**Wind-up toy robot for the floor**

**Who it is for**
- Children from twelve months who crawl or have just started walking, and the parent who winds the toy.
- They need something friendly that moves off by itself and is worth following.
- No batteries or charging.

**What it does**
- A robot figure with a face, ears and arms. It is wound by hand, set down, and rolls forward.
- It wanders from side to side but keeps its general course.
- Its face moves while it travels and is still when it stops.

**Targets**
- At least 3 m on a full wind, on tile or wood.
- Never faster than 0.3 m/s.
- Fully wound in no more than six turns, with no more than 5 N from each of two fingers.
- No more than 145 mm wide, 100 mm deep and 160 mm high.
- No more than 250 g.

**Handling it must survive**
- Winding on when it is full, and winding the wrong way.
- Being pushed along, pulled back or held while it runs.
- 100 N pressed down on its highest point, as when a child leans on it.
- 100 N pressed inward on an ear.
- 70 N pressed down on a hand.

**Safety**
- For children under three: no piece that can come off may fit the 31.7 mm small-parts cylinder.

**Interfaces**
- The floor and a hand. Nothing else.

**Business**
- 100,000 a year.
- A cheap product: cost matters in every piece and every assembly step.
- No servicing during its life.
- Processes and suppliers are open.

The designer's answer:

**What the child does to it**

The running loads are tiny; the child sets the strength. The highest point will be the winding key, so 100 N lands there. With the rear axle 13.5 mm behind the key and the front wheel 18 mm ahead of it, the front wheel takes 100 × 13.5 / 31.5 = 43 N, and each rear wheel 28.5 N.

Pushing is worse for the gears. With 28.5 N on a driven 44 mm wheel and friction of 0.5, the floor can put 28.5 × 0.5 × 22 = 310 N mm into the axle. The spring will supply about 10. The drive therefore needs a slipping joint at the wheel. Winding on when the spring is full calls for another at the key.

**Key on the head**

A key on the back is the obvious choice. It stands 25 mm out of the shell, so on an 86 mm deep body it makes 111 mm against a limit of 100. A second shaft would still have to climb the neck to move the face. On the head, one vertical line carries everything: a 3 mm steel shaft winds the spring in the torso, and a tube around it takes motion back up to the eyes.

**Distance, spring and gears**

Five turns must give 3 m. One gear step of 42 to 16 gives 5 × 2.625 × 138 mm = 1.8 m, which is too short. A second step, a 28-tooth crown on a 12-tooth axle pinion, makes 6.125 wheel turns to one of the key, or 4.2 m. The crown also turns the drive from the vertical shafts to the axle.

The mainspring is steel strip 0.2 × 7 mm, about 650 mm long. I estimate 11 N mm run down and 63 fully wound, where the bending stress is 6 × 63 / (7 × 0.2²) = 1350 MPa. That calls for hard spring strip.

Half wound, the main gear gives 38 N mm. Referred to that gear, the demands are:
- Wheels: 205 g at 3% rolling resistance is 1.3 N mm at the axle, × 6.125 = 8 N mm.
- Steering: 3 N mm allowed, × 1.85 = 6 N mm.
- Eyes: 1 N mm each allowed, × 2.67 = 5 N mm for both.

About 19 N mm is left for friction and the governor. The total of 19 exceeds the 11 left at the end, so the last turn may be lost. Four turns would give 3.4 m, but by then the spring gives 21, which leaves only 2 for friction.

**Holding the pace**

Three more gear steps drive a six-point star at 54 times the main gear's speed. It rocks a pallet about 90 times a second, and the pallet's inertia sets the pace. The pallet is die-cast zinc, because it needs weight in a plate about 10 mm wide. The design speed, half wound, is 100°/s at the main gear, which is 0.24 m/s at the driven wheel.

**Wandering without scrubbing**

A crank on a gear under the spring swings the front fork, once in 3.3 wheel turns. At its widest, 17°, the toy turns on a radius of 31.5 / tan 17.4° = 100 mm. The two rear wheels, 79.6 mm apart, then run on radii of 61 and 140 mm. If both were fixed to the axle, one would have to skid. So one wheel is driven and the other runs free.

This has a side effect. The driven wheel keeps its speed, so the toy covers more ground while turning toward it. An even swing would bring the toy round in a circle. The fork's tiller is set over by 2.2°, which gives 13° toward the driven wheel and 17° away.

**Joints that give way**

- **Key:** two springy prongs sit in sawtooth flutes inside the key. They should slip at about 150 N mm once the spring is solid, and never above 180. Turned the wrong way they click over at about 20.
- **Driven wheel:** two acetal arms hook over 24 ribs inside the wheel and slip at about 22 N mm, twice the motor's 63 / 6.125 = 10.3.

**Shells that trap pieces**

Eyes, ears, arms and front wheel are all small enough to choke on. Head and torso are each split into front and rear halves, so that ears, arms, neck and key are caught by flanges as the halves close. A left and right split would run a seam down the face and leave the arms untrapped. The torso seam steps back from the arms to the axle, so both halves of each wheel arch leave the mould.

Shells are 2 mm ABS with 0.6° draft. At 100,000 a year injection moulding pays for its tools, and it forms ribs, screw bosses and relief at no extra step.

**Where 100 N goes**

The key's flange meets a shelf in the head after 0.2 mm, before the key can touch the coupling's prongs 0.5 mm away. The load runs through torso and base into the motor case, which holds the axle. The torso clears the axle by 0.5 mm all round, so it doesn't rest on it.

The base hangs from the motor by four screws; the front pair takes 100 × 22 / 32 / 2 = 34 N each. The 3 mm axle overhangs its bearing by 22.8 mm: 28.5 × 22.8 / 2.65 mm³ = 245 MPa. But the key is highest at its wings, 10.9 mm off centre. With one slanting back over a wheel, that wheel takes 51 N and the axle 440 MPa. C10C can't be relied on for that; the axle must be of stronger steel.

On the hand, 70 N gives 62 N across the raised arm and about 11 MPa at its first groove. On the hand's tip it makes 16, which the notch about doubles; ABS yields at about 40.

**Motor case**

The lower shell screws run through tubes less than 29 mm apart, so the case is 25.6 mm wide and the governor lies behind the spring. Bottom, tray and cover are ABS. One side core forms both axle bearings, so they line up. Gears are acetal, module 0.5, and run greased; those of the governor and the eyes' idler turn on steel pins. Shafts and pins are made from cold-heading wire, which suits the numbers.

**Bought parts and wiring**

Eighteen thread-forming screws, all 2.6 mm, in three lengths. There are no cables.

**Assembly and service**

1. The axle, carrying the free wheel's inner cup, goes into the motor bottom with pinion, crown and steering gear; the tray closes them in.
2. The spring goes on the shaft at the bench, then into its pocket. The governor is laid in, in view, and covered.
3. Fork and base go on with the motor on its back, then the rest of the wheels.
4. The face is built up, the head closes on key and ears, and the torso closes on neck, arms and base.
5. The sticker goes on last.

The outer wheel cups are cemented, so the drive isn't meant to come apart again.

**Check against the brief**

- **3 m:** not shown. 4.2 m at the driven wheel by gearing, 3.4 m if the last turn is lost; the weaving makes the course about a tenth shorter than that. Gear friction must be worked out, and the spring made stronger if it costs more than that turn. To be tested.
- **0.3 m/s:** missed. Half wound, the driven wheel runs at 0.24, but at 13° toward it the toy's middle is on a radius of 136 mm and that wheel on 97, so the middle does 0.24 × 136 / 97 = 0.34 m/s. Fully wound, the governor gets 63 − 19 = 44 N mm instead of 19. Its pace rises about as the root of that, so the wheel alone does some 0.36. The pallet must get more inertia, enough to hold the driven wheel to 0.3 × 97 / 136 = 0.21 m/s on a full wind. Its size is to be worked out and its pace tested; it may cost room in the case.
- **Six turns:** I estimate that the spring is solid about a third of a turn after five. To be tested with the real spring.
- **5 N per finger:** 63 / (2 × 10.9) = 2.9 N at the middle of the key's wings. To be tested with the real spring.
- **Size:** met; 130 × 86 × 145 mm over hands, ribs and key, against 145 × 100 × 160.
- **250 g:** estimated at 205 g; to be weighed.
- **Wandering course:** to be tested; the set of 2.2° depends on how the tyres grip.
- **Face moves only while running:** missed against a wall, otherwise to be tested. The eyes are geared to the main gear and stop with it, but a full spring brings (63 − 11) / 6.125 = 8.5 N mm to the driven wheel, which grips only to 2.01 × 0.285 × 0.5 × 22 = 6.3. It skids and keeps them turning; will the buyer accept that?
- **Overwinding, wrong winding, pushing and holding:** both slip torques depend on friction. To be tested.
- **100 N on top, 100 N on an ear, 70 N on a hand:** to be tested on whole toys, with the stronger axle.
- **Small parts:** to be tested. Each eye relies on one screw, and the front wheel on one pressed pin. If that pin creeps, it meets the wall of the base's well after 4 mm, with its other end still inside the wheel.
- **No batteries:** met.
- **No servicing:** greased once, at assembly; its life is to be tested.
- **Cost:** not costed. The governor and the moving eyes add many small pieces.

Weak spots: the fork's cheeks clear the floor by only 0.8 mm, so carpet will stop it; the brief asks for tile and wood. The eyes have no slipping joint, so a finger that twists one loads its gears directly. What they bear must be worked out, or such a joint added.

The model below still has the lighter pallet and the C10C axle. Before it is released, these points must be put right and the buyer must have answered about the eyes.

design.py (build123d, millimetres) builds the pieces and their assembly, and ends with product, the parts list, where each made piece names the folder of its shop programs. Its other words: bodies: what moves as one, the first standing still; joins: how the copies of a body hold; joints: a tree, each at 0 in the pose drawn; loops: pins that close a linkage; couples: gears, screws, belts and cables; followers: pushed along until they touch; rolls: how it runs on the floor; springs: their two ends; order: each copy with the way it comes from, and how far; show: about six seconds of the product at work; along: threaded on before the wire is fixed; pushed: stays until it is moved on; bends: pressed aside as the other moves; yearly: how many are made in a year; spec: the ratings, loads, sizes and flows of such a product; drives: what moves each axis. Part 1 of 2:

FILE: design.py
"""Wind-up toy robot: a spring motor drives one rear wheel, spins the eyes and weaves the front wheel. Gears and spring run greased."""

import functools
import math

from build123d import *


# Mouldings and fastenings
WALL, THIN, RIB = 2, 1.4, 1.2  # shells, motor case, ribs at their tips
DRAFT = 0.6
SLOPE = math.tan(math.radians(DRAFT))
PLAY = 0.2  # running clearance of moulded pieces
LAP, LAP_PLAY = 1.2, 0.1  # lip inside the shell seams
LEAD = 0.3  # lead-in of holes and pegs
SCREW_D, SCREW_HEAD, PILOT, SCREW_HOLE, BOSS_D, SCREW_WELL = 2.6, 4.9, 2.1, 2.9, 5.4, 5.3  # thread-forming screws
SHAFT_D, SHAFT_PRESS, SHAFT_END = 3, 2.96, 0.4  # steel shafts and the holes that grip their knurls
# Knurls are drawn at the shaft's own diameter; as rolled they are about 0.15 larger, and none passes through the seat of another
GATE_D, GATE_SINK = 1.8, 0.4  # the dimple that hides a running piece's gate
PIN_D, PIN_L, PIN_PRESS, PIN_BORE, PIN_BOSS = 1.5, 16, 1.49, 1.7, 3.8  # gear pins, knurled at the foot and shut in by blind holes

# Torso
TORSO_W, TORSO_D, TORSO_R = 76.4, 84, 6.5
SKIRT_Z, CHEST_Z, FLANK_Z, SHOULDER_Z = 19.5, 46.3, 49, 73.7
CHEST_ANGLE, FLANK_ANGLE = 36, 28
SEAM_STEP_Z = (50.6, 49.8)  # the seam steps back from the arms to the axle
RIBS, RIB_PITCH, RIB_R, RIB_H, RIB_Z = 8, 8.5, 1.9, 0.9, (20.5, 37)
SKIRT_EDGE = 0.8
STICKER_FOOT, STICKER_TOP, STICKER_H, STICKER_UP, STICKER_R, STICKER_T = 62, 37.5, 24, 2.5, 2.5, 0.2
STICKER_CORNERS = ((-STICKER_FOOT / 2, 0), (STICKER_FOOT / 2, 0), (STICKER_TOP / 2, STICKER_H), (-STICKER_TOP / 2, STICKER_H))
RECESS = 0.5
ARCH_R, WELL_X, WELL_Z = 22.7, 25.7, 46.2
AXLE_GAP = 0.5  # the axle passes clear through the wheel wells, and runs in the motor alone
FLOOR_GAP = (22.3, 32.4)  # half width and half length of the opening over the base
LOW_SCREW, HIGH_SCREW = (18.2, 30.3), (24.4, 56.8)
JOINT_Y, LUG_T, SEAT_T = -20, 1.7, 1.6  # where the screw tubes meet their bosses
HOSE_R, HOSE_BEND, HOSE_AT, HOSE_RUN, HOSE_PITCH = 4.2, 8, (11.3, 19.2), 3, 2.1  # relief on the back
PIPE_R, PIPE_ENDS, RELIEF_SINK = 3, ((-11.5, 25.7), (-17.9, 12.4)), 0.62  # sunk so far that it leaves the mould
VENTS, VENT_H, VENT_SINK = ((6.3, 68), (6.3, 64), (9, 59.8), (11.7, 55.6)), 1.8, 0.9

# Head
HEAD_W, HEAD_D, HEAD_R, CHIN_Z, BROW_Z = 61.4, 50, 5, 76.7, 110.3
DOME_R, DOME_TOP, DOME_CROWN, DOME_EDGE = 21, 120, 46, 5.5
STUDS, STUD_R, STUD_H, STUD_Z = 18, 1.2, 0.7, 112.7
COLLAR_R = 19.3
NECK_R, NECK_FLANGE_R, NECK_Z, NECK_KEY = 14, 17, 69.7, 1.6  # groove and flange under the shoulders
EYE_X, EYE_Z, EYE_D, EYE_H = 12.5, 94, 22.6, 4
EYE_SEAT, EYE_STEM, EYE_FLAT, EYE_GEAR_Y = 1.2, 6, 2.3, -16.8
EYE_RIM = 0.6 - EYE_SEAT
EYE_FOOT, EYE_TIP = -HEAD_D / 2 - EYE_GEAR_Y, 2.2  # where the stem enters its gear, and how deep
IDLER_PIN_Y = 2.4 - HEAD_D / 2
SMILE_Z, SMILE_R, SMILE_W, SMILE_DROP = 84.4, 3.4, 1.3, 10
EAR_D, EAR_CAP_D, EAR_STEP, EAR_H = 22, 16.5, 3.9, 7
EAR_FLANGE, EAR_HOOK = (24.2, 1.3), 5
HEAD_SCREW, HEAD_JOINT_Y, HEAD_SEAT_Y = (22, 100), 1.5, 20
COGS = ((15.7, 90.6, 5.4, 6, 2.4), (5.5, 97, 6.6, 6, 3), (-11, 92.7, 10.1, 8, 6.7))  # relief on the back: place, radius, teeth, hole
COG_H, COG_DRAFT, COG_HUB, COG_PHASE = 0.9, 20, (3.6, 1.7), 76
PLATE_Y, PLATE_T, PLATE_SCREW = -10.3, 1.6, (4.3, 103.3)

# Key
KEY_ANGLE, KEY_TOP, LOBE_R, LOBE_X, KEY_WAIST = 51, 144.6, 11.3, 10.9, 6.5
KEY_T, KEY_WEB, KEY_RIM, DIMPLE = 8.4, 2.4, 1.6, (4, 0.6)
STEM_D, STEM_TOP, STEM_BLEND = 13, 131.5, 2.4
KEY_FOOT, KEY_FLANGE, FLANGE_Z = 110.8, (17, 2), 114.6  # the flange lies between the dome and a shelf of the head
KEY_BORE, FLUTE_R, FLUTES, FLUTE_Z, FLUTE_TIP, FLUTE_FLANK, FLUTE_RAMP = 9, 5.1, 6, (123.5, 127), 0.8, 58, 51  # sawteeth
PRONG_W, PRONG_GAP, NOSE_R = 7, 4.4, 5.2  # at the prongs' root

# Arms
ARM_Z, ARM_D, ARM_RIBS, ARM_PITCH, ARM_COLLAR = 60, 12.6, 5, 2.9, 2.5
HAND_AT, HAND_D, HAND_T, PALM_D, MOUTH = 26, 19.6, 6.2, 6.2, (2.4, 7)
ARM_NECK, ARM_GROOVE = 12.4, 0.4
ARM_FLANGE, ARM_FLATS, ARM_FILLET, ARM_BORE = 18.4, 16, 0.6, 6.2  # the flange inside the torso, and the core
ARM_WALL, ARM_ROOT = 2.6, 4.3  # the torso's wall at the arm, and how far the arm reaches in
ARM_PAD = ARM_FLATS / 2 + LAP_PLAY + RIB
ARM_X = TORSO_W / 2 - (ARM_Z - FLANK_Z) * math.tan(math.radians(FLANK_ANGLE))

# Wheels
AXLE_Y, TYRE_D, TYRE_W, TYRE_EDGE, TRACK = 13.5, 44, 3.4, 0.6, 79.6
AXLE_Z = TYRE_D / 2
CUP_R, CUP_WALL, CUP_IN, CUP_OUT, CUP_CROWN, CUP_EDGE = 20.6, 1.6, 13.1, 13.2, 46, 6
PADS, PAD_W, PAD_L, PAD_H, PAD_FLANK, HUB_R, HUB_OUT = 12, 4.6, 4.6, 0.6, 40, 8.8, 14.9
SPIGOT_R, SPIGOT_T, SPIGOT_L, CUP_HUB = 18.9, 1.2, 4.4, 7
TYRE_GRIP = 0.35  # the tyre is stretched 2% over the spigot, so that it drives
AXLE_HEAD = (5.5, 1.2)
TIP_D, TIP_PRESS, TIP_L, TIP_STEP = 2.6, 2.56, 7, 0.45  # the axle's thinner end, whose knurl passes freely through the pinion
DETENTS, DETENT_R, DETENT_TIP, DETENT_FLANK = 24, 17, 0.8, 60  # ribs inside the drive cup
CLUTCH_R, CLUTCH_T, CLUTCH_H, CLUTCH_SPAN, CLUTCH_SPOKE = 15.8, 1.1, 3, 58, 2.6
CLUTCH_NOSE = ((16.6, -11), (17.6, 1.5), (17.6, 4), (15.8, 8))  # radius and angle along its ramp, tip and hook
FORK_Y, FRONT_D, FRONT_W, CHEEK_R, CHEEK_T, CHEEK_EDGE = -18, 14, 4, 6.2, 3, 2
FRONT_HUB, FRONT_RIM, FRONT_WEB = 5, 1.7, 1.6
FORK_R, FORK_Z, FORK_STEM, FORK_REACH = 10.5, (14.5, 16.1), 3.5, 7
TILLER_SET = 2.2  # the front wheel swings further away from the driven wheel than toward it, so that the zigzag keeps its course
TILLER_WAY = 90 + TILLER_SET
FORK_PIN, FORK_PRESS = (2, 10), 1.98  # knurled only at the end that goes in last
AXLE_L, CUP_END = TRACK + 2 * PLAY + TIP_L, TRACK / 2 - WELL_X - 0.3  # the hubs run against the wheel wells

# Base
BOX_W, BOX_D, BOX_Z, STEP_W, STEP_Y, STEP_Z = 46.2, 64, 5.5, 69, (-39, -10.5), 15
BASE_R, BASE_WALL = 2.5, 1.8
MOUNT_X, MOUNT_Y, DOWEL_Y, MOUNT_W, MOUNT_T = 16.4, (-10, 22), 6, 7, 2  # the motor's four screws, two dowels and flanges
MOUNTS, DOWELS = ([(s * MOUNT_X, y) for y in rows for s in (1, -1)] for rows in (MOUNT_Y, [DOWEL_Y]))
TONGUE_W, TONGUE_Z = 20, SKIRT_Z + WALL + 0.4  # lies on the rear half's floor

# Gears: module 0.5, 20 degrees, short tips; small pinions are shifted out and their wheels in
MODULE, PRESSURE, BACKLASH, SHIFT, ADDENDUM = 0.5, math.radians(20), 0.1, 0.25, 0.9
MAIN_T, SECOND_T, CROWN_T, AXLE_T = 42, 16, 28, 12  # 6.125 wheel turns to one of the key
DRAW_IN = 0.1  # light gears stand this much closer, or are this much fuller, since the load pushes them apart by their play
SPUR_T, STEER_T = 24, 34
BRANCH_T, GOV_PINION_T, GOV_WHEEL_T, STAR_T = 36, 10, 24, 6
EYE_CROWN_T, EYE_PINION_T, IDLER_T, EYE_T = 48, 12, 20, 30

# Spring motor
CASE_W, CASE_FRONT, BOTTOM_REAR, TRAY_REAR = 25.6, -22.6, 28.5, 38.6
BOTTOM_Z, TRAY_Z, COVER_Z = 16.6, 29.3, 45.1
FLOOR_Z = TRAY_Z + THIN
BEARING_X, BEARING_W = 17, 6.2  # the axle's two bearings stand out from the case
POCKET_R, POCKET_WALL, POCKET_TOP, ARBOR_R = 11.4, 1.3, 39.2, 4.6
STRIP_T, STRIP_W, STRIP_EDGE, COIL_PITCH, COILS = 0.2, 7, 0.04, 0.34, 10  # about 650 long; 11 N mm run down, 63 after five turns, solid a third of a turn on
OPEN_COIL = 6.4  # where the first half turn ends, run down
TAB_L, HOOK_R, TAIL_L, EYE_WRAP, ANCHOR_WAY = 2, 1, 4.6, 270, -90  # the hook at its inner end, and the eye at its outer
ARBOR_Z, SLOT_W = FLOOR_Z + 0.1, 0.65
MAIN_Z, MAIN_W, MAIN_HUB, MAIN_HEX, HEX_Z = 39.5, 3.4, 7.4, 6, (47.5, 53.5)
RATCHET, RATCHET_T, PAWL_R, PAWL_T, PAWL_H, PAWL_ROOT, PAWL_HUB = (7.9, 8.6), 14, 5.4, 0.8, 2.2, 4.6, 6.4
SHANK_D, SHANK_HEX, STUB_D, HEX_PLAY = 3.9, 3, 2.8, 0.08
JOURNAL_D, SOCKET_D, SOCKET_GAP = 6, 9, 3.6  # the crown's foot runs in a socket that straddles the axle
GEAR_W, GOV_PINION_W, GOV_Z, GOV_DROP = 1.6, 3.1, 40.2, 2.9
STAR_R, STAR_Z, STAR_W = (3.1, 5.2), 34.2, 1.8
PALLET_AT, PALLET_SPAN, PALLET_PIN, PALLET_T, PALLET_HUB = 5.2, 45, 1.3, 1.9, 3.5
DRUM_R, CRANK, CRANK_PIN, STEER_Z = 6, 4.7, 2.3, 27.4
TRAY_SCREWS, COVER_SCREWS = ((8.6, -15), (-8.6, 24.8)), ((-8.9, -18.7), (9.2, 11.6))
TRAY_PEGS, COVER_PEGS, PEG_D, PEG_HOLE = ((-10.1, -13), (10.1, 22)), ((10.1, -19.9), (10.1, 35.9)), 2, 2.15
SHAFT_Z, COUPLING_Z, COUPLING_SEAT = (27, 110.1), 100.2, 10
TUBE_D, TUBE_STEP_Z = 9.4, NECK_Z + WALL

LOW = (Align.CENTER, Align.CENTER, Align.MIN)


def polar(radius, angle, centre=(0, 0)):
    return centre[0] + radius * math.cos(math.radians(angle)), centre[1] + radius * math.sin(math.radians(angle))


def centres(teeth, mate):
    return MODULE * (teeth + mate) / 2


SECOND_WAY = 180 - math.degrees(math.asin(AXLE_Y / centres(MAIN_T, SECOND_T)))  # the crown stands over the axle
GOV_WAYS = (35, 88, 198, 98)  # from each pin of the governor to the next
SECOND_AT = polar(centres(MAIN_T, SECOND_T), SECOND_WAY)
GOV1_AT = polar(centres(BRANCH_T, GOV_PINION_T) - DRAW_IN, GOV_WAYS[0], SECOND_AT)
GOV2_AT = polar(centres(GOV_WHEEL_T, GOV_PINION_T) - DRAW_IN, GOV_WAYS[1], GOV1_AT)
STAR_AT = polar(centres(GOV_WHEEL_T, GOV_PINION_T) - DRAW_IN, GOV_WAYS[2], GOV2_AT)
PALLET_ARM = PALLET_AT / math.cos(math.radians(PALLET_SPAN))
PALLET_PIVOT = polar(PALLET_ARM, GOV_WAYS[3], STAR_AT)
PINION_X, PINION_TEETH = SECOND_AT[0] + MODULE * CROWN_T / 2, (-1.5, 2.1)
CROWN_ROOT, CROWN_TIP, CROWN_FACE, EYE_CROWN_FACE = 3.8, 2.65, (-0.2, 1), (-0.2, 1.2)  # from the pinion's axis; about the pitch circle
CROWN_Z = AXLE_Z + CROWN_ROOT
TUBE_TOP = EYE_Z - CROWN_ROOT - TUBE_STEP_Z
JOURNAL_Z = AXLE_Z + SHAFT_D / 2 + 0.25
PINION_HUB, PINION_END = SHAFT_D + 2.6, CASE_W / 2 - THIN - 0.8 - PINION_X
BRANCH_Z = COVER_Z - GEAR_W - 0.3
PALLET_Z = STAR_Z - PALLET_T - 0.2
GOVERNOR = ((GOV1_AT, GOV_Z, GOV_Z + GEAR_W + GOV_PINION_W), (GOV2_AT, GOV_Z - GOV_DROP, GOV_Z - GOV_DROP + GEAR_W + GOV_PINION_W),
            (STAR_AT, STAR_Z, STAR_Z + STAR_W + GOV_PINION_W), (PALLET_PIVOT, PALLET_Z, STAR_Z + STAR_W + GOV_PINION_W))  # place, foot, top
PIN_FLOOR, PIN_SEAT, PIN_END = 0.7, 2.8, 0.15
PIN_Z = {at: min(TRAY_Z + PIN_FLOOR, foot - PIN_SEAT) for at, foot, top in GOVERNOR}
FIRST_COIL, LAST_COIL = ARBOR_R + STRIP_T / 2 + 0.02, POCKET_R - STRIP_T / 2 - 0.02
TAB_AT = (FIRST_COIL - 2 * HOOK_R, TAB_L)
SPRING_PHASE = ANCHOR_WAY - math.degrees(math.atan2(TAIL_L, LAST_COIL + HOOK_R))
ANCHOR_AT, ANCHOR_Z = polar(math.hypot(TAIL_L, LAST_COIL + HOOK_R), ANCHOR_WAY), FLOOR_Z - PIN_SEAT  # the pin that holds the spring's eye
GATES = {  # dimples beside the bearing faces, each in its piece's own frame
    "governor gear": (3.5, 0, 0), "star wheel": (2.8, 0, 0), "eye idler": (3.4, 0, 0), "steering gear": (-4, 0, GEAR_W),
    "second gear": (3.2, 0, BRANCH_Z + GEAR_W - MAIN_Z), "arbor": (-3.9, 0, POCKET_TOP - ARBOR_Z), "pawl": (*polar(4, 75), PAWL_H),
}


# ---------------------------------------------------------------- features that several pieces use
def level(z, way=1):
    """A sketch plane at height z; its features grow up (1) or down (-1)."""
    return Plane(origin=(0, 0, z), x_dir=(1, 0, 0), z_dir=(0, 0, way))


def facing(side, y=0.0):
    """An upright sketch plane at y that looks forward (-1) or back (1)."""
    return Plane(origin=(0, y, 0), x_dir=(-side, 0, 0), z_dir=(0, side, 0))


def post(at, d, z0, z1, grow=-1):
    """An upright round of diameter d at z0, drafted toward z1: thinner (-1), thicker (1), twice as much (2) or not at all (0)."""
    plane = Plane(origin=(*at, z0), z_dir=(0, 0, z1 - z0))
    if not grow:
        return Solid.make_cylinder(d / 2, abs(z1 - z0), plane)
    return Solid.make_cone(d / 2, d / 2 + grow * SLOPE * abs(z1 - z0), abs(z1 - z0), plane)


def peg(x, z, d, y0, y1, grow=-1):
    """The same, lying fore and aft."""
    plane = Plane(origin=(x, y0, z), x_dir=(1, 0, 0), z_dir=(0, y1 - y0, 0))
    if not grow:
        return Solid.make_cylinder(d / 2, abs(y1 - y0), plane)
    return Solid.make_cone(d / 2, d / 2 + grow * SLOPE * abs(y1 - y0), abs(y1 - y0), plane)


def bore(d, start, land, end, at=(0, 0), relief=LEAD):
    """An upright hole that is straight from start over its land, and is relieved through a lead-in from there to end."""
    way = math.copysign(1, end - start)
    turn = start + way * land
    lead = Solid.make_cone(d / 2, d / 2 + relief, LEAD, Plane(origin=(*at, turn), z_dir=(0, 0, way)))
    return [post(at, d, start, turn, 0), lead, post(at, d + 2 * relief, turn + way * LEAD, end, 1)]


def pilot(mouth, floor, d=PILOT):
    """A drafted blind hole with a lead-in, between two points."""
    depth = math.dist(mouth, floor)
    with BuildPart(Plane(origin=mouth, z_dir=Vector(floor) - Vector(mouth))) as hole:
        Cone(d / 2, d / 2 - SLOPE * depth, depth, align=LOW)
        Cone(d / 2 + LEAD, d / 2 - LEAD, 2 * LEAD, align=LOW)
    return hole.part


def spigot(at, d, z0, z1, grow=-1):
    """An upright peg with a chamfered tip at z1."""
    pin = post(at, d, z0, z1, grow)
    return pin.chamfer(LEAD, None, pin.faces().sort_by(Axis.Z)[-1 if z1 > z0 else 0].edges())


def lead_in(at, d, z, way, lead=LEAD):
    """The lead-in of an upright hole that opens at z and runs up (1) or down (-1)."""
    return Solid.make_cone(d / 2 + lead, d / 2 - lead, 2 * lead, Plane(origin=(*at, z), z_dir=(0, 0, way)))


def dimple(piece):
    """The recess in which a piece is gated, in its underside or its top."""
    at = GATES[piece]
    return Solid.make_cone(GATE_D / 2, GATE_D / 2 - GATE_SINK / 2, GATE_SINK, Plane(origin=at, z_dir=(0, 0, -1 if at[2] else 1)))


def rod(d, length, end):
    with BuildPart() as steel:
        Cylinder(d / 2, length, align=LOW)
        chamfer(steel.edges().filter_by(GeomType.CIRCLE), end)
    return steel.part


def bar(x0, x1, z0, z1, y0, y1, grow=-1):
    """A block of the given section at y0, drafted toward y1."""
    extra = SLOPE * abs(y1 - y0) * (grow > 0)
    start, end = (y1, y0) if grow > 0 else (y0, y1)
    with BuildPart() as block:
        with BuildSketch(Plane(origin=((x0 + x1) / 2, start, (z0 + z1) / 2), x_dir=(1, 0, 0), z_dir=(0, end - start, 0))):
            Rectangle(abs(x1 - x0) + 2 * extra, z1 - z0 + 2 * extra)
        extrude(amount=abs(y1 - y0), taper=DRAFT * abs(grow))
    return block.part


def half_disc(side, r, z0, z1):
    """Half a level disc, whose flat faces have draft toward its side."""
    with BuildPart() as disc:
        add(bar(-r - 2, r + 2, z0, z1, 0, side * (r + 1)))
        add(post((0, 0), 2 * r, z0 - 1, z1 + 1, 0), mode=Mode.INTERSECT)
    return disc.part


def involute(angle):
    return math.tan(angle) - angle


def half_tooth(teeth, shift, r):
    """Half the angle that a tooth takes up at radius r."""
    pitch = MODULE * teeth / 2
    thick = MODULE * (math.pi / 2 + 2 * shift * math.tan(PRESSURE)) - BACKLASH / 2
    return math.degrees(thick / 2 / pitch + involute(PRESSURE) - involute(math.acos(min(1, pitch * math.cos(PRESSURE) / r))))


@functools.cache
def gear(teeth, shift=0.0):
    """The outline of a spur gear, with a tooth on +x."""
    pitch = MODULE * teeth / 2
    root, tip = pitch + MODULE * (shift - 1.2), pitch + MODULE * (shift + ADDENDUM)
    foot = max(root, pitch * math.cos(PRESSURE) - 0.1)
    flank = [(r, half_tooth(teeth, shift, r)) for r in (foot, (foot + tip) / 2, tip)]
    edges = []
    for k in range(teeth):
        a, b = 360 * k / teeth, 360 * (k + 1) / teeth
        rising, falling = [polar(r, a - h) for r, h in flank], [polar(r, a + h) for r, h in flank[::-1]]
        gap = [falling[-1], polar(root, a + flank[0][1]), polar(root, b - flank[0][1]), polar(foot, b - flank[0][1])]
        edges += [Edge.make_three_point_arc(*rising), Edge.make_line(rising[-1], falling[0]), Edge.make_three_point_arc(*falling)]
        edges += [Edge.make_line(p, q) for p, q in zip(gap, gap[1:]) if math.dist(p, q) > 1e-6]
    return Face(Wire(edges))


def crown_tooth(teeth, pinion, face):
    """One tooth of a crown gear, on +x and standing on z = 0: at each radius, the rack that fits the pinion there."""
    pitch, sections = MODULE * teeth / 2, []
    for r in (pitch + face[0], pitch + face[1]):
        rolling, angle = r * pinion / teeth, math.acos(pitch * math.cos(PRESSURE) / r)
        space = math.pi * r / teeth - rolling * math.radians(half_tooth(pinion, SHIFT, rolling)) - BACKLASH / 2
        foot, top = (space + (h - rolling) * math.tan(angle) for h in (CROWN_ROOT + 0.05, CROWN_TIP))
        high = CROWN_ROOT - CROWN_TIP
        sections.append(Wire.make_polygon([(r, -foot, -0.05), (r, foot, -0.05), (r, top, high), (r, -top, high)]))
    return Solid.make_loft(sections, ruled=True)


def meshed(phase, teeth, mate, way):
    """The angle at which a gear stands when its driver, at angle phase, sees it in the direction way."""
    return way + 180 - (0.5 - (way - phase) * teeth / 360) * 360 / mate


# ---------------------------------------------------------------- torso
def house(width, knee, angle):
    top = width / 2 - (SHOULDER_Z - knee) * math.tan(math.radians(angle))
    return [(-width / 2, 0), (width / 2, 0), (width / 2, knee), (top, SHOULDER_Z), (-top, SHOULDER_Z), (-width / 2, knee)]


def skirt(side, up=0):
    """The plane of the skirt's lower edge, drafted toward one side."""
    return Plane(origin=(0, AXLE_Y, SKIRT_Z + up), z_dir=(0, -side * SLOPE, 1))


@functools.cache
def torso_form(side, inset, floor=0):
    """The rounded body of the torso, drafted toward one side, inset from the skin and raised off the skirt's edge."""
    with BuildPart() as form:
        with BuildSketch(facing(side, -side * 20)):
            Polygon(*house(TORSO_W, FLANK_Z, FLANK_ANGLE), align=None)
            offset(amount=20 * SLOPE - TORSO_R, kind=Kind.INTERSECTION)
        extrude(amount=TORSO_D, taper=DRAFT)
        with BuildSketch(Plane.YZ):
            Polygon(*house(TORSO_D, CHEST_Z, CHEST_ANGLE), align=None)
            offset(amount=-TORSO_R, kind=Kind.INTERSECTION)
        extrude(amount=TORSO_W, both=True, mode=Mode.INTERSECT)
        offset(amount=TORSO_R - inset)
        split(bisect_by=skirt(side, floor))
        if not inset:
            fillet(form.faces().sort_by(Axis.Z)[0].edges(), SKIRT_EDGE)
    return form.part


def past_seam(side):
    """All that lies beyond the stepped seam, seen from one half."""
    with BuildPart() as beyond:
        with BuildSketch(Plane.YZ):
            Polygon((AXLE_Y, -20), (AXLE_Y, SEAM_STEP_Z[1]), (0, SEAM_STEP_Z[0]), (0, 120), (-side * 90, 120), (-side * 90, -20), align=None)
        extrude(amount=80, both=True)
    return beyond.part


def chest(side):
    """The sloping face of the chest or the back, from its lower edge."""
    a = math.radians(CHEST_ANGLE)
    return Plane(origin=(0, side * TORSO_D / 2, CHEST_Z), x_dir=(-side, 0, 0), z_dir=(0, side * math.cos(a), math.sin(a)))


def shoulder(turn):
    """Where an arm leaves the torso; x runs along the arm."""
    return Rot(0, 0, turn) * Pos(ARM_X, 0, ARM_Z) * Rot(0, -FLANK_ANGLE, 0)


def sticker_outline(margin):
    with BuildSketch() as outline:
        Polygon(*STICKER_CORNERS, align=None)
        fillet(outline.vertices(), STICKER_R)
        if margin:
            offset(amount=margin)
    return outline.sketch


def torso_recesses(side):
    """What the cavity's steel forms in the skin: the sticker's bed, or the vents and the four screw wells."""
    with BuildPart() as cut:
        if side < 0:
            with BuildSketch(chest(side).offset(-RECESS)):
                with Locations((0, STICKER_UP)):
                    add(sticker_outline(0.7))
            extrude(amount=3, dir=(0, -1, 0))
        else:
            with BuildSketch(facing(side, TORSO_D / 2)):
                for length, z in VENTS:
                    with Locations((-length / 2 - 0.4, z)):
                        RectangleRounded(length, VENT_H, 0.3)
            extrude(amount=-TORSO_D / 4)
            add(torso_form(side, VENT_SINK), mode=Mode.SUBTRACT)
            add([peg(s * x, z, SCREW_WELL, JOINT_Y + LUG_T / 2 + SEAT_T, TORSO_D / 2 + 2, 1) for x, z in (LOW_SCREW, HIGH_SCREW) for s in (-1, 1)])
    return cut.part


def back_relief():
    """A corrugated hose and a pipe."""
    u, v = HOSE_AT
    bend = round(math.pi * HOSE_BEND / HOSE_PITCH)
    beads = [(polar(HOSE_BEND, a, HOSE_AT), a + 90) for a in (180 * k / bend - 90 for k in range(bend + 1))]
    beads += [((u - k * HOSE_PITCH, v + s * HOSE_BEND), 0) for k in range(1, HOSE_RUN) for s in (-1, 1)]
    ends = [(u - HOSE_RUN * HOSE_PITCH, v + s * HOSE_BEND) for s in (-1, 1)]
    with BuildPart() as bead:
        with BuildSketch():
            Polygon((-1.6, 0), (1.6, 0), (1.6, HOSE_R - 0.6), (0.4, HOSE_R), (-0.4, HOSE_R), (-1.6, HOSE_R - 0.6), align=None)
        revolve(axis=Axis.X, revolution_arc=180)
    with BuildPart() as pipe:
        with BuildSketch():
            SlotCenterToCenter(math.dist(*PIPE_ENDS), 2 * PIPE_R)
            split(bisect_by=Plane.XZ, keep=Keep.BOTTOM)
        revolve(axis=Axis.X, revolution_arc=180)
    (u0, v0), (u1, v1) = PIPE_ENDS
    with BuildPart() as relief:
        for r, places in ((HOSE_R, ends), (PIPE_R, PIPE_ENDS)):
            with Locations(*[(*p, -0.3) for p in places]):
                Cone(r + 0.8, r - 0.3, 1.1, align=LOW)
        with Locations(*[(*p, -RELIEF_SINK * HOSE_R) for p in ends]):
            Sphere(HOSE_R + 0.1, arc_size1=0, align=None, rotation=(0, 0, 180))
        add([Pos(*p, -RELIEF_SINK * HOSE_R) * Rot(0, 0, a) * bead.part for p, a in beads])
        add(Pos((u0 + u1) / 2, (v0 + v1) / 2, -RELIEF_SINK * PIPE_R) * Rot(0, 0, math.degrees(math.atan2(v1 - v0, u1 - u0))) * pipe.part)
        split(bisect_by=level(-0.25))
    return chest(1).location * relief.part


@functools.cache
def torso_skin(side):
    with BuildPart() as rib:
        with BuildSketch():
            SlotCenterToCenter(RIB_Z[1] - RIB_Z[0], 2 * RIB_R, rotation=90)
            split(bisect_by=Plane.YZ)
        revolve(axis=Axis.Y, revolution_arc=-180)
    with BuildPart() as skin:
        with Locations(facing(side, side * (TORSO_D / 2 + RIB_H - RIB_R)).location * Pos(0, sum(RIB_Z) / 2)):
            with GridLocations(RIB_PITCH, 0, RIBS, 1):
                add(rib.part)
        split(bisect_by=skirt(side, 0.1))  # the ribs run out at the skirt's edge
        add(torso_form(side, 0))
        if side > 0:
            add(back_relief())
        add(past_seam(side), mode=Mode.SUBTRACT)
    return skin.part


def arm_channel(far):
    """A pad and two lipped rails behind the torso's wall: the arm's flange slides in, and can neither turn nor tip."""
    back, flat, lip = ARM_ROOT + LAP_PLAY, ARM_FLATS / 2 + LAP_PLAY, ARM_NECK / 2
    with BuildPart() as channel:
        add(bar(-back - RIB, -WALL / 2, -ARM_PAD, ARM_PAD, 0, far, 1))
        add([bar(-back, -ARM_WALL, -flat, flat, 0, far), bar(-2 * back, -back + 1, -lip, lip, 0, far)], mode=Mode.SUBTRACT)
    return channel.part


def torso_half(side):
    far = side * TORSO_D / 2
    with BuildPart() as wells:  # wheel wells: a wall and a shelf each
        for s in (-1, 1):
            add(bar(s * (WELL_X - RIB), s * 60, 0, WELL_Z + RIB, AXLE_Y, far, 1))
            add(bar(s * WELL_X, s * 70, -10, WELL_Z, AXLE_Y, far + side), mode=Mode.SUBTRACT)
        add(torso_form(side, WALL / 2), mode=Mode.INTERSECT)
    with BuildPart() as inside:
        if side < 0:
            for (x, z), tip in ((LOW_SCREW, JOINT_Y - LUG_T / 2), (HIGH_SCREW, JOINT_Y + LUG_T / 2)):
                add([peg(s * x, z, BOSS_D, tip, far, 1) for s in (-1, 1)])
        else:
            add([peg(s * x, z, SCREW_WELL + 2 * 1.1, JOINT_Y + LUG_T / 2, far, 1) for x, z in (LOW_SCREW, HIGH_SCREW) for s in (-1, 1)])
        add(bar(-NECK_KEY / 2, NECK_KEY / 2, NECK_Z + 0.3, SHOULDER_Z, side * (NECK_R + 2 * PLAY), far, 1))  # keeps the head straight
        add([shoulder(turn) * arm_channel(s * far) for turn, s in ((0, 1), (180, -1))])
        add(torso_form(side, WALL / 2), mode=Mode.INTERSECT)
    with BuildPart() as lap:  # a lip on the rear half, a rebate in the front
        add(torso_form(1, WALL / 2 + side * LAP_PLAY / 2))
        add(torso_form(1, WALL + (side < 0), -1), mode=Mode.SUBTRACT)
        add(bar(-50, 50, SEAM_STEP_Z[0] + 1 + side * PLAY, 90, 0, -LAP - PLAY * (side < 0), 0), mode=Mode.INTERSECT)
        add([shoulder(turn) * bar(-5, 5, -gap, gap, 3, -3, 0) for turn in (0, 180) for gap in [ARM_PAD + 2 * PLAY + side * PLAY]], mode=Mode.SUBTRACT)
        add(bar(-NECK_FLANGE_R - side * PLAY, NECK_FLANGE_R + side * PLAY, NECK_Z, 90, 3, -3, 0), mode=Mode.SUBTRACT)
    with BuildPart() as half:
        add(torso_skin(side))
        add(torso_form(side, WALL, WALL), mode=Mode.SUBTRACT)
        add(lap.part, mode=Mode.ADD if side > 0 else Mode.SUBTRACT)
        add(bar(-FLOOR_GAP[0], FLOOR_GAP[0], 0, SKIRT_Z + 2 * WALL, side * FLOOR_GAP[1], AXLE_Y, 1), mode=Mode.SUBTRACT)
        with Locations(*[Plane.YZ.location * Pos(AXLE_Y, AXLE_Z, s * (WELL_X - RIB / 2 + 15)) for s in (-1, 1)]):
            Cylinder(ARCH_R, 30, mode=Mode.SUBTRACT)
        add(wells.part)
        add(inside.part)
        with BuildSketch(Plane.YZ):
            with Locations((AXLE_Y, AXLE_Z)):
                Circle(SHAFT_D / 2 + AXLE_GAP)
        extrude(amount=WELL_X + 1, both=True, mode=Mode.SUBTRACT)
        add(post((0, 0), 2 * (NECK_R + PLAY), NECK_Z, SHOULDER_Z + 1, 0), mode=Mode.SUBTRACT)
        arm_hole = [post((0, 0), ARM_NECK + PLAY, -ARM_WALL - 0.5, 1, 0), lead_in((0, 0), ARM_NECK + PLAY, -ARM_WALL - 0.15, 1, ARM_FILLET)]
        add([shoulder(turn) * Rot(0, 90, 0) * cut for turn in (0, 180) for cut in arm_hole], mode=Mode.SUBTRACT)
        add(torso_recesses(side), mode=Mode.SUBTRACT)
        for (x, z), tip, floor in ((LOW_SCREW, JOINT_Y - LUG_T / 2, JOINT_Y - 18), (HIGH_SCREW, JOINT_Y + LUG_T / 2, JOINT_Y - 11)):
            holes = [pilot((s * x, tip, z), (s * x, floor, z)) if side < 0 else peg(s * x, z, SCREW_HOLE, JOINT_Y, 0, 0) for s in (-1, 1)]
            add(holes, mode=Mode.SUBTRACT)
    return half.part


def make_torso_front():
    return torso_half(-1)


def make_torso_rear():
    return torso_half(1)


def make_sticker():
    with BuildPart() as sticker:
        extrude(sticker_outline(0), amount=STICKER_T)
    return sticker.part


def arm_core():
    return Rot(0, 90, 0) * post((0, 0), ARM_BORE, -ARM_ROOT - 1, ARM_COLLAR + (ARM_RIBS - 0.5) * ARM_PITCH)


def make_arm():
    root, wrist = ARM_D / 2 - 1.1, ARM_COLLAR + ARM_RIBS * ARM_PITCH
    with BuildPart() as hand:
        with BuildSketch(Plane.XZ) as wrench:
            with Locations((HAND_AT, 0)):
                Circle(HAND_D / 2)
                Circle(PALM_D / 2, mode=Mode.SUBTRACT)
                Polygon((2, -MOUTH[0] / 2), (HAND_D / 2 + 0.3, -MOUTH[1] / 2), (HAND_D / 2 + 0.3, MOUTH[1] / 2), (2, MOUTH[0] / 2), align=None, mode=Mode.SUBTRACT)
            fillet([v for v in wrench.vertices() if v.X > HAND_AT and abs(v.Y) > 0.1], 0.8)
        extrude(amount=HAND_T / 2, both=True, taper=1.5)
        fillet([e for f in hand.faces().filter_by(Axis.Y) for e in f.edges()], 0.6)
    with BuildPart() as flats:  # they keep the hand upright
        add([bar(-2 * ARM_ROOT, HAND_AT, -ARM_FLATS / 2, ARM_FLATS / 2, 0, s * ARM_FLANGE) for s in (-1, 1)])
    with BuildPart() as arm:
        with BuildSketch() as section:
            neck, flange, face = ARM_NECK / 2, ARM_FLANGE / 2, -ARM_WALL - LAP_PLAY
            grooves = [(ARM_COLLAR + k * ARM_PITCH, root) for k in range(ARM_RIBS)]
            with BuildLine():
                Polyline(grooves[0], (ARM_COLLAR - 0.5, neck), (face, neck), (face - 0.1, flange), (0.1 - ARM_ROOT, flange), (-ARM_ROOT, 0), (wrist + 0.9, 0), (wrist, root))
                for x, r in grooves:
                    ThreePointArc((x, r), (x + ARM_PITCH / 2, ARM_D / 2), (x + ARM_PITCH, r))
            make_face()
            fillet(section.vertices().sort_by_distance((face, neck))[0], ARM_FILLET)
            fillet([section.vertices().sort_by_distance(at)[0] for at in grooves], ARM_GROOVE)
        revolve(axis=Axis.X)
        add(flats.part, mode=Mode.INTERSECT)
        add(hand.part)
        add(arm_core(), mode=Mode.SUBTRACT)
    return arm.part


# ---------------------------------------------------------------- head
def dome_section(inset):
    with BuildSketch(Plane.XZ) as section:
        with Locations((0, DOME_TOP - DOME_CROWN)):
            Circle(DOME_CROWN - inset)
        with Locations((0, BROW_Z - 4)):
            Rectangle(DOME_R - inset, 20, align=(Align.MIN, Align.MIN), mode=Mode.INTERSECT)
        fillet(section.vertices().group_by(Axis.X)[-1].sort_by(Axis.Y)[-1], DOME_EDGE - inset)
    return section.sketch


@functools.cache
def head_form(side, inset):
    """One half of the head's box and dome, inset from the skin."""
    with BuildPart() as form:
        with BuildSketch(facing(side)):
            with Locations((0, (CHIN_Z + BROW_Z) / 2)):
                Rectangle(HEAD_W - 2 * HEAD_R, BROW_Z - CHIN_Z - 2 * HEAD_R)
        extrude(amount=HEAD_D / 2 - HEAD_R, taper=DRAFT)
        offset(amount=HEAD_R - inset)
        revolve(dome_section(inset), Axis.Z)
        split(bisect_by=facing(side))
    return form.part


def cog_relief():
    """Three ring gears and a hub on the back of the head."""
    with BuildPart() as relief:
        with BuildSketch():
            for x, z, r, teeth, hole in COGS:
                with Locations((-x, z)):
                    Circle(r - 1.2)
                    with PolarLocations(r - 1, teeth, start_angle=COG_PHASE):
                        Trapezoid(3.4, 2, 76, rotation=-90)
        extrude(amount=COG_H, taper=COG_DRAFT)
        lean = COG_H * math.tan(math.radians(COG_DRAFT))
        for x, z, r, teeth, hole in COGS:
            with Locations((-x, z)):
                Cone(hole, hole + lean, COG_H, align=LOW, mode=Mode.SUBTRACT)
        with Locations((-x, z)):
            Cone(COG_HUB[0], COG_HUB[0] - lean, COG_H, align=LOW)
            Cone(COG_HUB[1], COG_HUB[1] + lean, COG_H, align=LOW, mode=Mode.SUBTRACT)
    return relief.part


@functools.cache
def head_skin(side):
    with BuildPart() as stud:  # drawn out toward the seam, so that it leaves the mould
        Box(2 * STUD_R, 6 * STUD_R, 6)
        fillet(stud.edges(), STUD_R - 0.05)
    with BuildPart() as skin:
        add(head_form(side, 0))
        for k in range(STUDS // 2 + 1):
            x, y = polar(DOME_R + STUD_H - STUD_R, side * 360 * k / STUDS)
            add(Pos(x, y - side * 2 * STUD_R, STUD_Z + STUD_R - 3) * stud.part)
        split(bisect_by=facing(side))
        add(half_disc(side, COLLAR_R, SHOULDER_Z + 0.05, CHIN_Z + 1))
        add(half_disc(side, NECK_R, NECK_Z + 1, SHOULDER_Z + 1))
        add(half_disc(side, NECK_FLANGE_R, NECK_Z, SHOULDER_Z - WALL - PLAY))
        if side > 0:
            add(facing(side, HEAD_D / 2).location * cog_relief())
    return skin.part


def head_recesses(side):
    """What the cavity's steel forms in the skin: the neck's notch, and the eyes' seats and bearings and the smile, or the screw wells."""
    far = side * HEAD_D / 2
    with BuildPart() as cut:
        add(bar(-NECK_KEY / 2 - PLAY, NECK_KEY / 2 + PLAY, NECK_Z - 1, SHOULDER_Z - 1, side * (NECK_R + PLAY), far, 1))
        if side < 0:
            add([peg(s * EYE_X, EYE_Z, EYE_D + 3 * PLAY, far + EYE_SEAT, far - 1, 1) for s in (-1, 1)])
            add([peg(s * EYE_X, EYE_Z, EYE_STEM + PLAY, far, EYE_GEAR_Y) for s in (-1, 1)])  # tapered as the stems are, so that the play is even
            with BuildSketch(Plane(origin=(0, far - 0.2, SMILE_Z), x_dir=(1, 0, 0), z_dir=(0, 0, 1)).rotated((0, SMILE_DROP, 0))):
                with Locations((SMILE_R, 0)):
                    Circle(SMILE_W / 2)
            revolve(axis=Axis((0, 0, SMILE_Z), (0, 1, 0)), revolution_arc=180 - 2 * SMILE_DROP)
        else:
            add([peg(s * HEAD_SCREW[0], HEAD_SCREW[1], SCREW_WELL, HEAD_SEAT_Y, far + 1, 1) for s in (-1, 1)])
            add([Rot(-90, 0, 0) * lead_in((s * HEAD_SCREW[0], -HEAD_SCREW[1]), SCREW_WELL, far, -1, 0.5) for s in (-1, 1)])
    return cut.part


def head_half(side):
    far = side * (HEAD_D / 2 - WALL / 2)
    x, z = HEAD_SCREW
    ear_stop = HEAD_W / 2 - WALL - EAR_FLANGE[1] - 2.5 * PLAY
    with BuildPart() as inside:
        for s in (-1, 1):
            add(bar(s * (ear_stop - EAR_HOOK), s * HEAD_W / 2, EYE_Z - THIN / 2, EYE_Z + THIN / 2, side * (EAR_FLANGE[0] / 2 - 3.5), far, 1))  # hooks behind the ear
            add(bar(s * ear_stop, s * HEAD_W, EYE_Z - 2, EYE_Z + 2, 0, side * (EAR_FLANGE[0] / 2 + PLAY)), mode=Mode.SUBTRACT)
            if side < 0:
                add(peg(s * EYE_X, EYE_Z, EYE_D + 2 * WALL, far, far + EYE_SEAT + 0.8, 0))
                add(peg(s * EYE_X, EYE_Z, EYE_STEM + 3.2, far, EYE_GEAR_Y - PLAY))
                add(peg(s * PLATE_SCREW[0], PLATE_SCREW[1], BOSS_D, PLATE_Y, far, 1))
            else:
                add(peg(s * x, z, SCREW_WELL + 2.6, HEAD_SEAT_Y - SEAT_T, far, 1))
        if side < 0:
            add(peg(0, EYE_Z, BOSS_D, EYE_GEAR_Y - PLAY, far, 1))
        add(bar(-DOME_R, DOME_R, FLANGE_Z - PLAY - WALL, FLANGE_Z - PLAY, 0, far, 1))  # shelf that takes knocks on the key
        add(head_form(side, WALL / 2), mode=Mode.INTERSECT)
    with BuildPart() as lap:  # a lip on the rear half, a rebate in the front
        seam = [head_form(side, inset).faces().filter_by(Axis.Y).sort_by(Axis.Y)[0 if side > 0 else -1] for inset in (WALL / 2 + side * LAP_PLAY / 2, WALL + (side < 0))]
        extrude(seam[0], amount=LAP + PLAY * (side < 0), dir=(0, -1, 0))
        extrude(seam[1], amount=2 * LAP, dir=(0, -1, 0), mode=Mode.SUBTRACT)
        gap = side * PLAY
        add(bar(-COLLAR_R - gap, COLLAR_R + gap, 0, EYE_Z, 1, -3, 0), mode=Mode.SUBTRACT)
        add(bar(-STEM_D / 2 - 1 - gap, STEM_D / 2 + 1 + gap, EYE_Z, DOME_TOP, 1, -3, 0), mode=Mode.SUBTRACT)
        add(bar(-HEAD_W, HEAD_W, EYE_Z - EAR_D / 2 - 0.5 - gap, EYE_Z + EAR_D / 2 + 0.5 + gap, 1, -3, 0), mode=Mode.SUBTRACT)
    with BuildPart() as half:
        add(head_skin(side))
        add(head_form(side, WALL), mode=Mode.SUBTRACT)
        add(half_disc(side, COLLAR_R - WALL, SHOULDER_Z + WALL, EYE_Z), mode=Mode.SUBTRACT)
        add(half_disc(side, NECK_R - WALL, TUBE_STEP_Z - 0.1, EYE_Z), mode=Mode.SUBTRACT)
        add(inside.part)
        add(lap.part, mode=Mode.ADD if side > 0 else Mode.SUBTRACT)
        add([peg(s * x, z, BOSS_D, HEAD_JOINT_Y, far, 1) for s in (-1, 1)])
        add(post((0, 0), STEM_D + 2 * PLAY, BROW_Z, DOME_TOP + 1, 0), mode=Mode.SUBTRACT)
        add(post((0, 0), TUBE_D + 0.1 + PLAY, NECK_Z - 1, SHOULDER_Z, 0), mode=Mode.SUBTRACT)
        with Locations(*[Plane.YZ.location * Pos(0, EYE_Z, s * (HEAD_W - WALL) / 2) for s in (-1, 1)]):
            Cylinder(EAR_D / 2 + LAP_PLAY, WALL + 1, mode=Mode.SUBTRACT)
        add(head_recesses(side), mode=Mode.SUBTRACT)
        for s in (-1, 1):
            if side < 0:
                add(pilot((s * x, HEAD_JOINT_Y, z), (s * x, HEAD_JOINT_Y - 19, z)), mode=Mode.SUBTRACT)
                add(pilot(*[(s * PLATE_SCREW[0], y, PLATE_SCREW[1]) for y in (PLATE_Y, far + 2)]), mode=Mode.SUBTRACT)
            else:
                add(peg(s * x, z, SCREW_HOLE + 0.4, HEAD_JOINT_Y, HEAD_SEAT_Y), mode=Mode.SUBTRACT)
        if side < 0:
            add(peg(0, EYE_Z, PIN_PRESS, EYE_GEAR_Y, IDLER_PIN_Y, 0), mode=Mode.SUBTRACT)
    return half.part


def make_head_front():
    return head_half(-1)


def make_head_rear():
    return head_half(1)


def cap_section(r, foot, top, crown, edge, lean=DRAFT):
    """Half the section of a domed cap: a drafted wall from foot, an edge radius, and a crown that reaches top."""
    with BuildSketch(Plane.XZ) as section:
        with Locations((0, top - crown)):
            Circle(crown)
        Polygon((0, foot), (r, foot), (r - (top + 1 - foot) * math.tan(math.radians(lean)), top + 1), (0, top + 1), align=None, mode=Mode.INTERSECT)
        if edge:
            fillet(section.vertices().sort_by(Axis.Y)[-2], edge)
    return section.sketch


def make_ear():
    foot = -WALL - PLAY - EAR_FLANGE[1]
    with BuildPart() as ear:
        add(post((0, 0), EAR_D, foot, EAR_STEP))
        fillet(ear.edges().group_by(Axis.Z)[-1], 2)
        revolve(cap_section(EAR_CAP_D / 2, EAR_STEP - 1, EAR_H, 24, 1.2, 3), Axis.Z)
        add(post((0, 0), EAR_FLANGE[0], foot, foot + EAR_FLANGE[1]))
        add(post((0, 0), EAR_D - 3.2, foot, EAR_STEP - 1.7), mode=Mode.SUBTRACT)
        revolve(cap_section(EAR_CAP_D / 2 - 1.6, EAR_STEP - 2, EAR_H - 1.6, 22.4, 0.5, 3), Axis.Z, mode=Mode.SUBTRACT)
    return ear.part


def flatted(d, flat):
    with BuildSketch() as section:
        Circle(d / 2)
        split(bisect_by=Plane.YZ.offset(flat), keep=Keep.BOTTOM)
    return section.sketch

def make_eye():
    with BuildPart() as eye:
        revolve(cap_section(EYE_D / 2, EYE_RIM, EYE_H, 20, 0.8), Axis.Z)
        revolve(cap_section(EYE_D / 2 - 1.5, EYE_RIM, EYE_H - 1.5, 18.5, 0), Axis.Z, mode=Mode.SUBTRACT)
        add(post((0, 0), EYE_STEM + 1.4, PLAY - EYE_SEAT, EYE_H - 1.2, 1))
        add(post((0, 0), EYE_STEM, 0, EYE_FOOT))
        with BuildSketch(level(EYE_FOOT)):
            add(flatted(EYE_STEM - 0.4, EYE_FLAT))
        extrude(amount=-EYE_TIP)
        add(pilot((0, 0, EYE_FOOT - EYE_TIP), (0, 0, EYE_H - 1.7)), mode=Mode.SUBTRACT)
    return eye.part


def make_eye_gear():
    with BuildPart() as wheel:
        extrude(gear(EYE_T), amount=EYE_TIP)
        add(post((0, 0), EYE_STEM + 2.6, EYE_TIP, EYE_TIP + RIB))
        extrude(flatted(EYE_STEM - 0.3, EYE_FLAT + 0.05), amount=EYE_TIP, mode=Mode.SUBTRACT)
        extrude(flatted(EYE_STEM + 0.3, EYE_FLAT + 0.35), amount=LEAD, taper=45, mode=Mode.SUBTRACT)
        Hole(SCREW_HOLE / 2)
    return wheel.part


def make_eye_idler():
    with BuildPart() as idler:
        extrude(gear(IDLER_T, DRAW_IN / MODULE), amount=EYE_TIP + 0.4)
        extrude(gear(EYE_PINION_T, SHIFT), amount=PLATE_Y - EYE_GEAR_Y - PLAY)
        add(dimple("eye idler"), mode=Mode.SUBTRACT)
        Hole(PIN_BORE / 2)
    return idler.part


def make_eye_plate():
    x, up, pin_end = PLATE_SCREW[0], PLATE_SCREW[1] - EYE_Z, IDLER_PIN_Y + PIN_L - PLATE_Y
    with BuildPart() as plate:
        with BuildSketch():
            Polygon((0, 0.6), (x, up), (-x, up), align=None)
            offset(amount=3)
            with Locations((-x, up), (x, up)):
                Circle(SCREW_HOLE / 2, mode=Mode.SUBTRACT)
        extrude(amount=PLATE_T)
        add(post((0, 0), PIN_BOSS, PLATE_T, pin_end + RIB))
        add(pilot((0, 0, 0), (0, 0, pin_end + 0.1), PIN_BORE), mode=Mode.SUBTRACT)
    return plate.part


def tube_mouth():
    return post((0, 0), TUBE_D + 0.2, 1.6, TUBE_TOP, 1)


def make_eye_tube():
    """A tube that slides on the main gear's hexagon, stands on the neck's floor and carries the eyes' crown; z = 0 is its step."""
    foot, top, pitch = HEX_Z[0] + LEAD - TUBE_STEP_Z, TUBE_TOP, MODULE * EYE_CROWN_T / 2
    with BuildPart() as tube:
        add(post((0, 0), TUBE_D + 0.1, 0, foot))
        add(spigot((0, 0), TUBE_D + 3.8, top, 0))
        add(post((0, 0), 2 * (pitch + EYE_CROWN_FACE[1] + 0.1), top, top - 1.6))
        with Locations((0, 0, top)):
            with PolarLocations(0, EYE_CROWN_T):
                add(crown_tooth(EYE_CROWN_T, EYE_PINION_T, EYE_CROWN_FACE))
        add(tube_mouth(), mode=Mode.SUBTRACT)
        with BuildSketch(level(foot)):
            RegularPolygon((MAIN_HEX + HEX_PLAY) / 2, 6, major_radius=False)
        extrude(amount=HEX_Z[1] - HEX_Z[0], mode=Mode.SUBTRACT)
        add([post((0, 0), MAIN_HEX, foot, -0.4), lead_in((0, 0), MAIN_HEX, foot, 1, 0.7)], mode=Mode.SUBTRACT)
        Hole((SHAFT_D + PLAY) / 2)
    return tube.part


# ---------------------------------------------------------------- key
def flute():
    """A flute of the key, on +x: a steep flank that drives the coupling's nose clockwise, and a long ramp that lets it go the other way."""
    crest, tip = KEY_BORE / 2 - 0.05, FLUTE_TIP / 2
    with BuildSketch() as section:
        with BuildLine():
            ramp = ThreePointArc(polar(crest, -FLUTE_RAMP), polar((crest + FLUTE_R) / 2, -FLUTE_RAMP / 2 - 2), (FLUTE_R, -tip))
            Polyline(ramp @ 1, (FLUTE_R, tip), (FLUTE_R - 1, tip + 1 / math.tan(math.radians(FLUTE_FLANK))), (0, 0), ramp @ 0)
        make_face()
    return section.sketch


def ridge(r, width, flank, depth):
    """The section of a nose or rib whose flat tip lies at r on +x; its flanks run back by depth, inward if that is positive."""
    foot = width / 2 + abs(depth) / math.tan(math.radians(flank))
    corners = [(r - depth, -foot), (r, -width / 2), (r, width / 2), (r - depth, foot)]
    with BuildSketch() as section:
        Polygon(*corners[::1 if depth > 0 else -1], align=None)
    return section.sketch


def key_core():
    """The bore of the key's stem, with the flutes that the slip coupling drives; z = 0 is the stem's foot."""
    z0, z1 = (z - KEY_FOOT for z in FLUTE_Z)
    with BuildPart() as core:
        add(post((0, 0), 2 * FLUTE_R + 0.2, z0, -1, 1))
        with BuildSketch(level(z0)):
            Circle(KEY_BORE / 2)
            with PolarLocations(0, FLUTES):
                add(flute())
        extrude(amount=z1 - z0)
        add(lead_in((0, 0), KEY_BORE, z0, 1, FLUTE_R + 0.1 - KEY_BORE / 2))
        with Locations((0, 0, z1)):
            Cone(KEY_BORE / 2 - 0.3, 1.5, 3, align=LOW)
    return core.part


def make_key():
    middle, top = KEY_TOP - LOBE_R - KEY_FOOT, STEM_TOP - KEY_FOOT
    with BuildSketch() as wings:
        with Locations(Pos(-LOBE_X, middle), Pos(LOBE_X, middle) * Rot(0, 0, 180)):
            Circle(LOBE_R)
        fillet(wings.vertices().filter_by_position(Axis.X, -0.1, 0.1).sort_by(Axis.Y)[-1], KEY_WAIST)
        fillet(wings.vertices().filter_by_position(Axis.X, -0.1, 0.1).sort_by(Axis.Y)[0], 3)
    with BuildPart() as dish:
        with BuildSketch(Plane.XZ.offset(KEY_T / 2)):
            add(wings.sketch)
            offset(amount=-KEY_RIM)
        extrude(amount=(KEY_WEB - KEY_T) / 2, taper=10)
        fillet(dish.faces().sort_by(Axis.Y)[-1].edges(), 2.4)
        r, high = DIMPLE
        ball = (r * r + high * high) / (2 * high)
        with Locations(*[(s * (LOBE_X + 0.6), ball - high - KEY_WEB / 2, middle) for s in (-1, 1)]):
            Sphere(ball, mode=Mode.SUBTRACT)
        with BuildSketch(level(top - STEM_D / 2)):  # the stem's round top blends into the dish
            up = KEY_WEB / 2 + STEM_BLEND - 0.03
            out = math.sqrt((STEM_D / 2 + STEM_BLEND - 0.1) ** 2 - up ** 2)
            Polygon((0, 0), (out, -up), (out, 0), align=None)
            with Locations((out, -up)):
                Circle(STEM_BLEND, mode=Mode.SUBTRACT)
        revolve(axis=Axis((0, 0, top - STEM_D / 2), (0, 1, 0)), mode=Mode.SUBTRACT)
    with BuildPart() as key:
        with BuildSketch(Plane.XZ):
            add(wings.sketch)
        extrude(amount=KEY_T / 2, both=True, taper=2)
        fillet([e for f in key.faces().filter_by(Axis.Y) for e in f.edges()], 0.8)
        add([dish.part, Rot(0, 0, 180) * dish.part], mode=Mode.SUBTRACT)
        with BuildSketch(Plane.XZ) as stem:
            r, flange, z0, z1 = STEM_D / 2, KEY_FLANGE[0] / 2, FLANGE_Z - KEY_FOOT, FLANGE_Z + KEY_FLANGE[1] - KEY_FOOT
            Polygon((0, 0), (FLUTE_R, 0), (r, 0.1), (r, z0), (flange, z0 + 0.1), (flange, z1), (r, z1 + 0.2), (r, top), (0, top), align=None)
            fillet(stem.vertices().group_by(Axis.Y)[-1].sort_by(Axis.X)[-1], STEM_D / 2 - 0.5)
        revolve(axis=Axis.Z)
        add(key_core(), mode=Mode.SUBTRACT)
    return key.part


def make_slip_coupling():
    """Two springy prongs whose noses jump from flute to flute of the key: at about 0.15 N m once the spring is wound solid,
    and at 0.02 N m if the key is turned the wrong way, which the spring bears elastically."""
    seat, tip = COUPLING_SEAT, FLUTE_Z[1] - COUPLING_Z - 0.5
    with BuildPart() as coupling:
        add(post((0, 0), 7, seat, 0))
        add(post((0, 0), STEM_D, seat, seat - 1.8))
        with BuildSketch(level(seat)):
            Circle(KEY_BORE / 2 - 0.1)
            Rectangle(KEY_BORE, PRONG_W, mode=Mode.INTERSECT)
            with PolarLocations(0, 2):
                add(ridge(NOSE_R, FLUTE_TIP, FLUTE_FLANK, 1.2))
            Rectangle(PRONG_GAP, KEY_BORE, mode=Mode.SUBTRACT)
        extrude(amount=tip - seat, taper=DRAFT)
        add(bore(SHAFT_PRESS, seat, 8, 0), mode=Mode.SUBTRACT)
    return coupling.part


# ---------------------------------------------------------------- wheels and base
def cup(depth, crown, edge, mouth):
    """A domed cup with tread pads, standing beside the tyre."""
    with BuildPart() as pad:  # round-ended, with soft flanks
        for r, spread in ((CUP_R + PAD_H + 0.1, 0), (CUP_R - 1.8, (PAD_H + 1.9) * math.tan(math.radians(PAD_FLANK)))):
            with BuildSketch(Plane.YZ.offset(r)) as outline:
                Trapezoid(PAD_W + 2 * spread, TYRE_W / 2 + PAD_L + spread, 88, align=(Align.CENTER, Align.MIN))
                fillet(outline.vertices().group_by(Axis.Y)[-1], 1.2 + spread)
        loft(ruled=True)
    with BuildPart() as pads:
        with PolarLocations(0, PADS):
            add(pad.part)
        revolve(cap_section(CUP_R + PAD_H, TYRE_W / 2, depth - 1.3, crown, edge - 1.6, 2), Axis.Z, mode=Mode.INTERSECT)
    with BuildPart() as shell:
        revolve(cap_section(CUP_R, TYRE_W / 2, depth, crown, edge, 2), Axis.Z)
        add(pads.part)
        revolve(cap_section(mouth, TYRE_W / 2, depth - CUP_WALL, crown - CUP_WALL, edge - CUP_R + mouth, 2 * DRAFT), Axis.Z, mode=Mode.SUBTRACT)
    return shell.part


def make_outer_cup():
    with BuildPart() as outer:
        add(cup(CUP_OUT, CUP_CROWN, CUP_EDGE, SPIGOT_R + 0.02))
        revolve(cap_section(HUB_R, CUP_OUT - 1.6, HUB_OUT, 30, 0.7, 10), Axis.Z)
        revolve(cap_section(HUB_R - CUP_WALL, CUP_OUT - 4, HUB_OUT - CUP_WALL, 30, 0, 10), Axis.Z, mode=Mode.SUBTRACT)
    return outer.part


def make_idle_cup():
    """The cup toward the torso, with the hub and a spigot that carries the tyre and the outer cup."""
    with BuildPart() as inner:
        add(spigot((0, 0), 2 * SPIGOT_R + 0.1, TYRE_W / 2, -SPIGOT_L, -2))
        add(post((0, 0), 2 * (SPIGOT_R - SPIGOT_T), TYRE_W / 2, -SPIGOT_L, 2), mode=Mode.SUBTRACT)
        add(cup(CUP_IN, 120, CUP_EDGE, SPIGOT_R - SPIGOT_T))
        add(post((0, 0), CUP_HUB, 0, CUP_IN - 1, 2))
        add(post((0, 0), CUP_HUB, CUP_IN - 1, CUP_END))
        add(bore(SHAFT_D + PLAY, 0, 8, CUP_END), mode=Mode.SUBTRACT)
    return inner.part


def make_drive_cup():
    """It runs free on the axle, and is driven through the ribs inside its rim."""
    with BuildPart() as ribs:
        with BuildSketch(level(-SPIGOT_L)):
            with PolarLocations(0, DETENTS, start_angle=180 / DETENTS):
                add(ridge(DETENT_R, DETENT_TIP, DETENT_FLANK, -1.2))
        extrude(amount=SPIGOT_L + CUP_IN, taper=-DRAFT)
        revolve(cap_section(CUP_R - 0.8, -SPIGOT_L, CUP_IN - 0.8, 120, CUP_EDGE), Axis.Z, mode=Mode.INTERSECT)
        add(lead_in((0, 0), 2 * DETENT_R, -SPIGOT_L, 1, 1), mode=Mode.SUBTRACT)
    with BuildPart() as drive:
        add(make_idle_cup())
        add(ribs.part)
    return drive.part


def make_wheel_clutch():
    """Two springy arms hook the drive cup's ribs along. They click over them at about 22 N mm, twice the motor's most, and ride over them
    on their ramps at about as much when the wheel leads: a toy that is pushed by hand can't load its gears beyond that. The hub keeps the wheel on."""
    inner, outer, heel = CLUTCH_R - CLUTCH_T / 2, CLUTCH_R + CLUTCH_T / 2, CLUTCH_NOSE[0][1]
    with BuildSketch() as arm:
        with BuildLine():
            CenterArc((0, 0), CLUTCH_R, heel, CLUTCH_SPAN - heel)
        trace(line_width=CLUTCH_T)
        with Locations(Rot(0, 0, CLUTCH_SPAN)):
            Rectangle(outer, CLUTCH_SPOKE, align=(Align.MIN, Align.MIN))
        Circle(outer, mode=Mode.INTERSECT)
        fillet(arm.vertices().sort_by_distance(polar(inner, CLUTCH_SPAN))[0], 1.5)
        Polygon(*[polar(*p) for p in CLUTCH_NOSE], polar(CLUTCH_R, heel), align=None)
    with BuildPart() as clutch:
        with BuildSketch(level(PLAY)):
            Circle(CUP_HUB / 2)
            with PolarLocations(0, 2):
                add(arm.sketch)
        extrude(amount=CLUTCH_H)
        add([post((0, 0), CUP_HUB - 0.6, PLAY + CLUTCH_H, TIP_L), post((0, 0), CUP_HUB - 0.6, PLAY, 0)])
        Hole(TIP_PRESS / 2)
        add(lead_in((0, 0), TIP_PRESS, 0, 1), mode=Mode.SUBTRACT)
    return clutch.part


def make_tyre():
    with BuildPart() as tyre:
        Cylinder(TYRE_D / 2, TYRE_W)
        fillet(tyre.edges().filter_by(GeomType.CIRCLE), TYRE_EDGE)
        Hole(SPIGOT_R - TYRE_GRIP)
    return tyre.part


def axle_profile():
    """From under the head, which keeps the idle wheel on, to the thinner tip."""
    r, tip, step = SHAFT_D / 2, TIP_D / 2, AXLE_L - TIP_L + LEAD
    return [(r, 0), (r, step - TIP_STEP), (tip, step), (tip, AXLE_L - SHAFT_END), (tip - SHAFT_END, AXLE_L), (0, AXLE_L)]


def make_axle():
    head, high = AXLE_HEAD[0] / 2, AXLE_HEAD[1]
    with BuildPart() as axle:
        with BuildSketch(Plane.XZ) as section:
            Polygon((0, -high), (head, -high), (head, 0), *axle_profile(), align=None)
            fillet(section.vertices().sort_by_distance((head, -high))[0], SHAFT_END)
        revolve(axis=Axis.Z)
    return axle.part
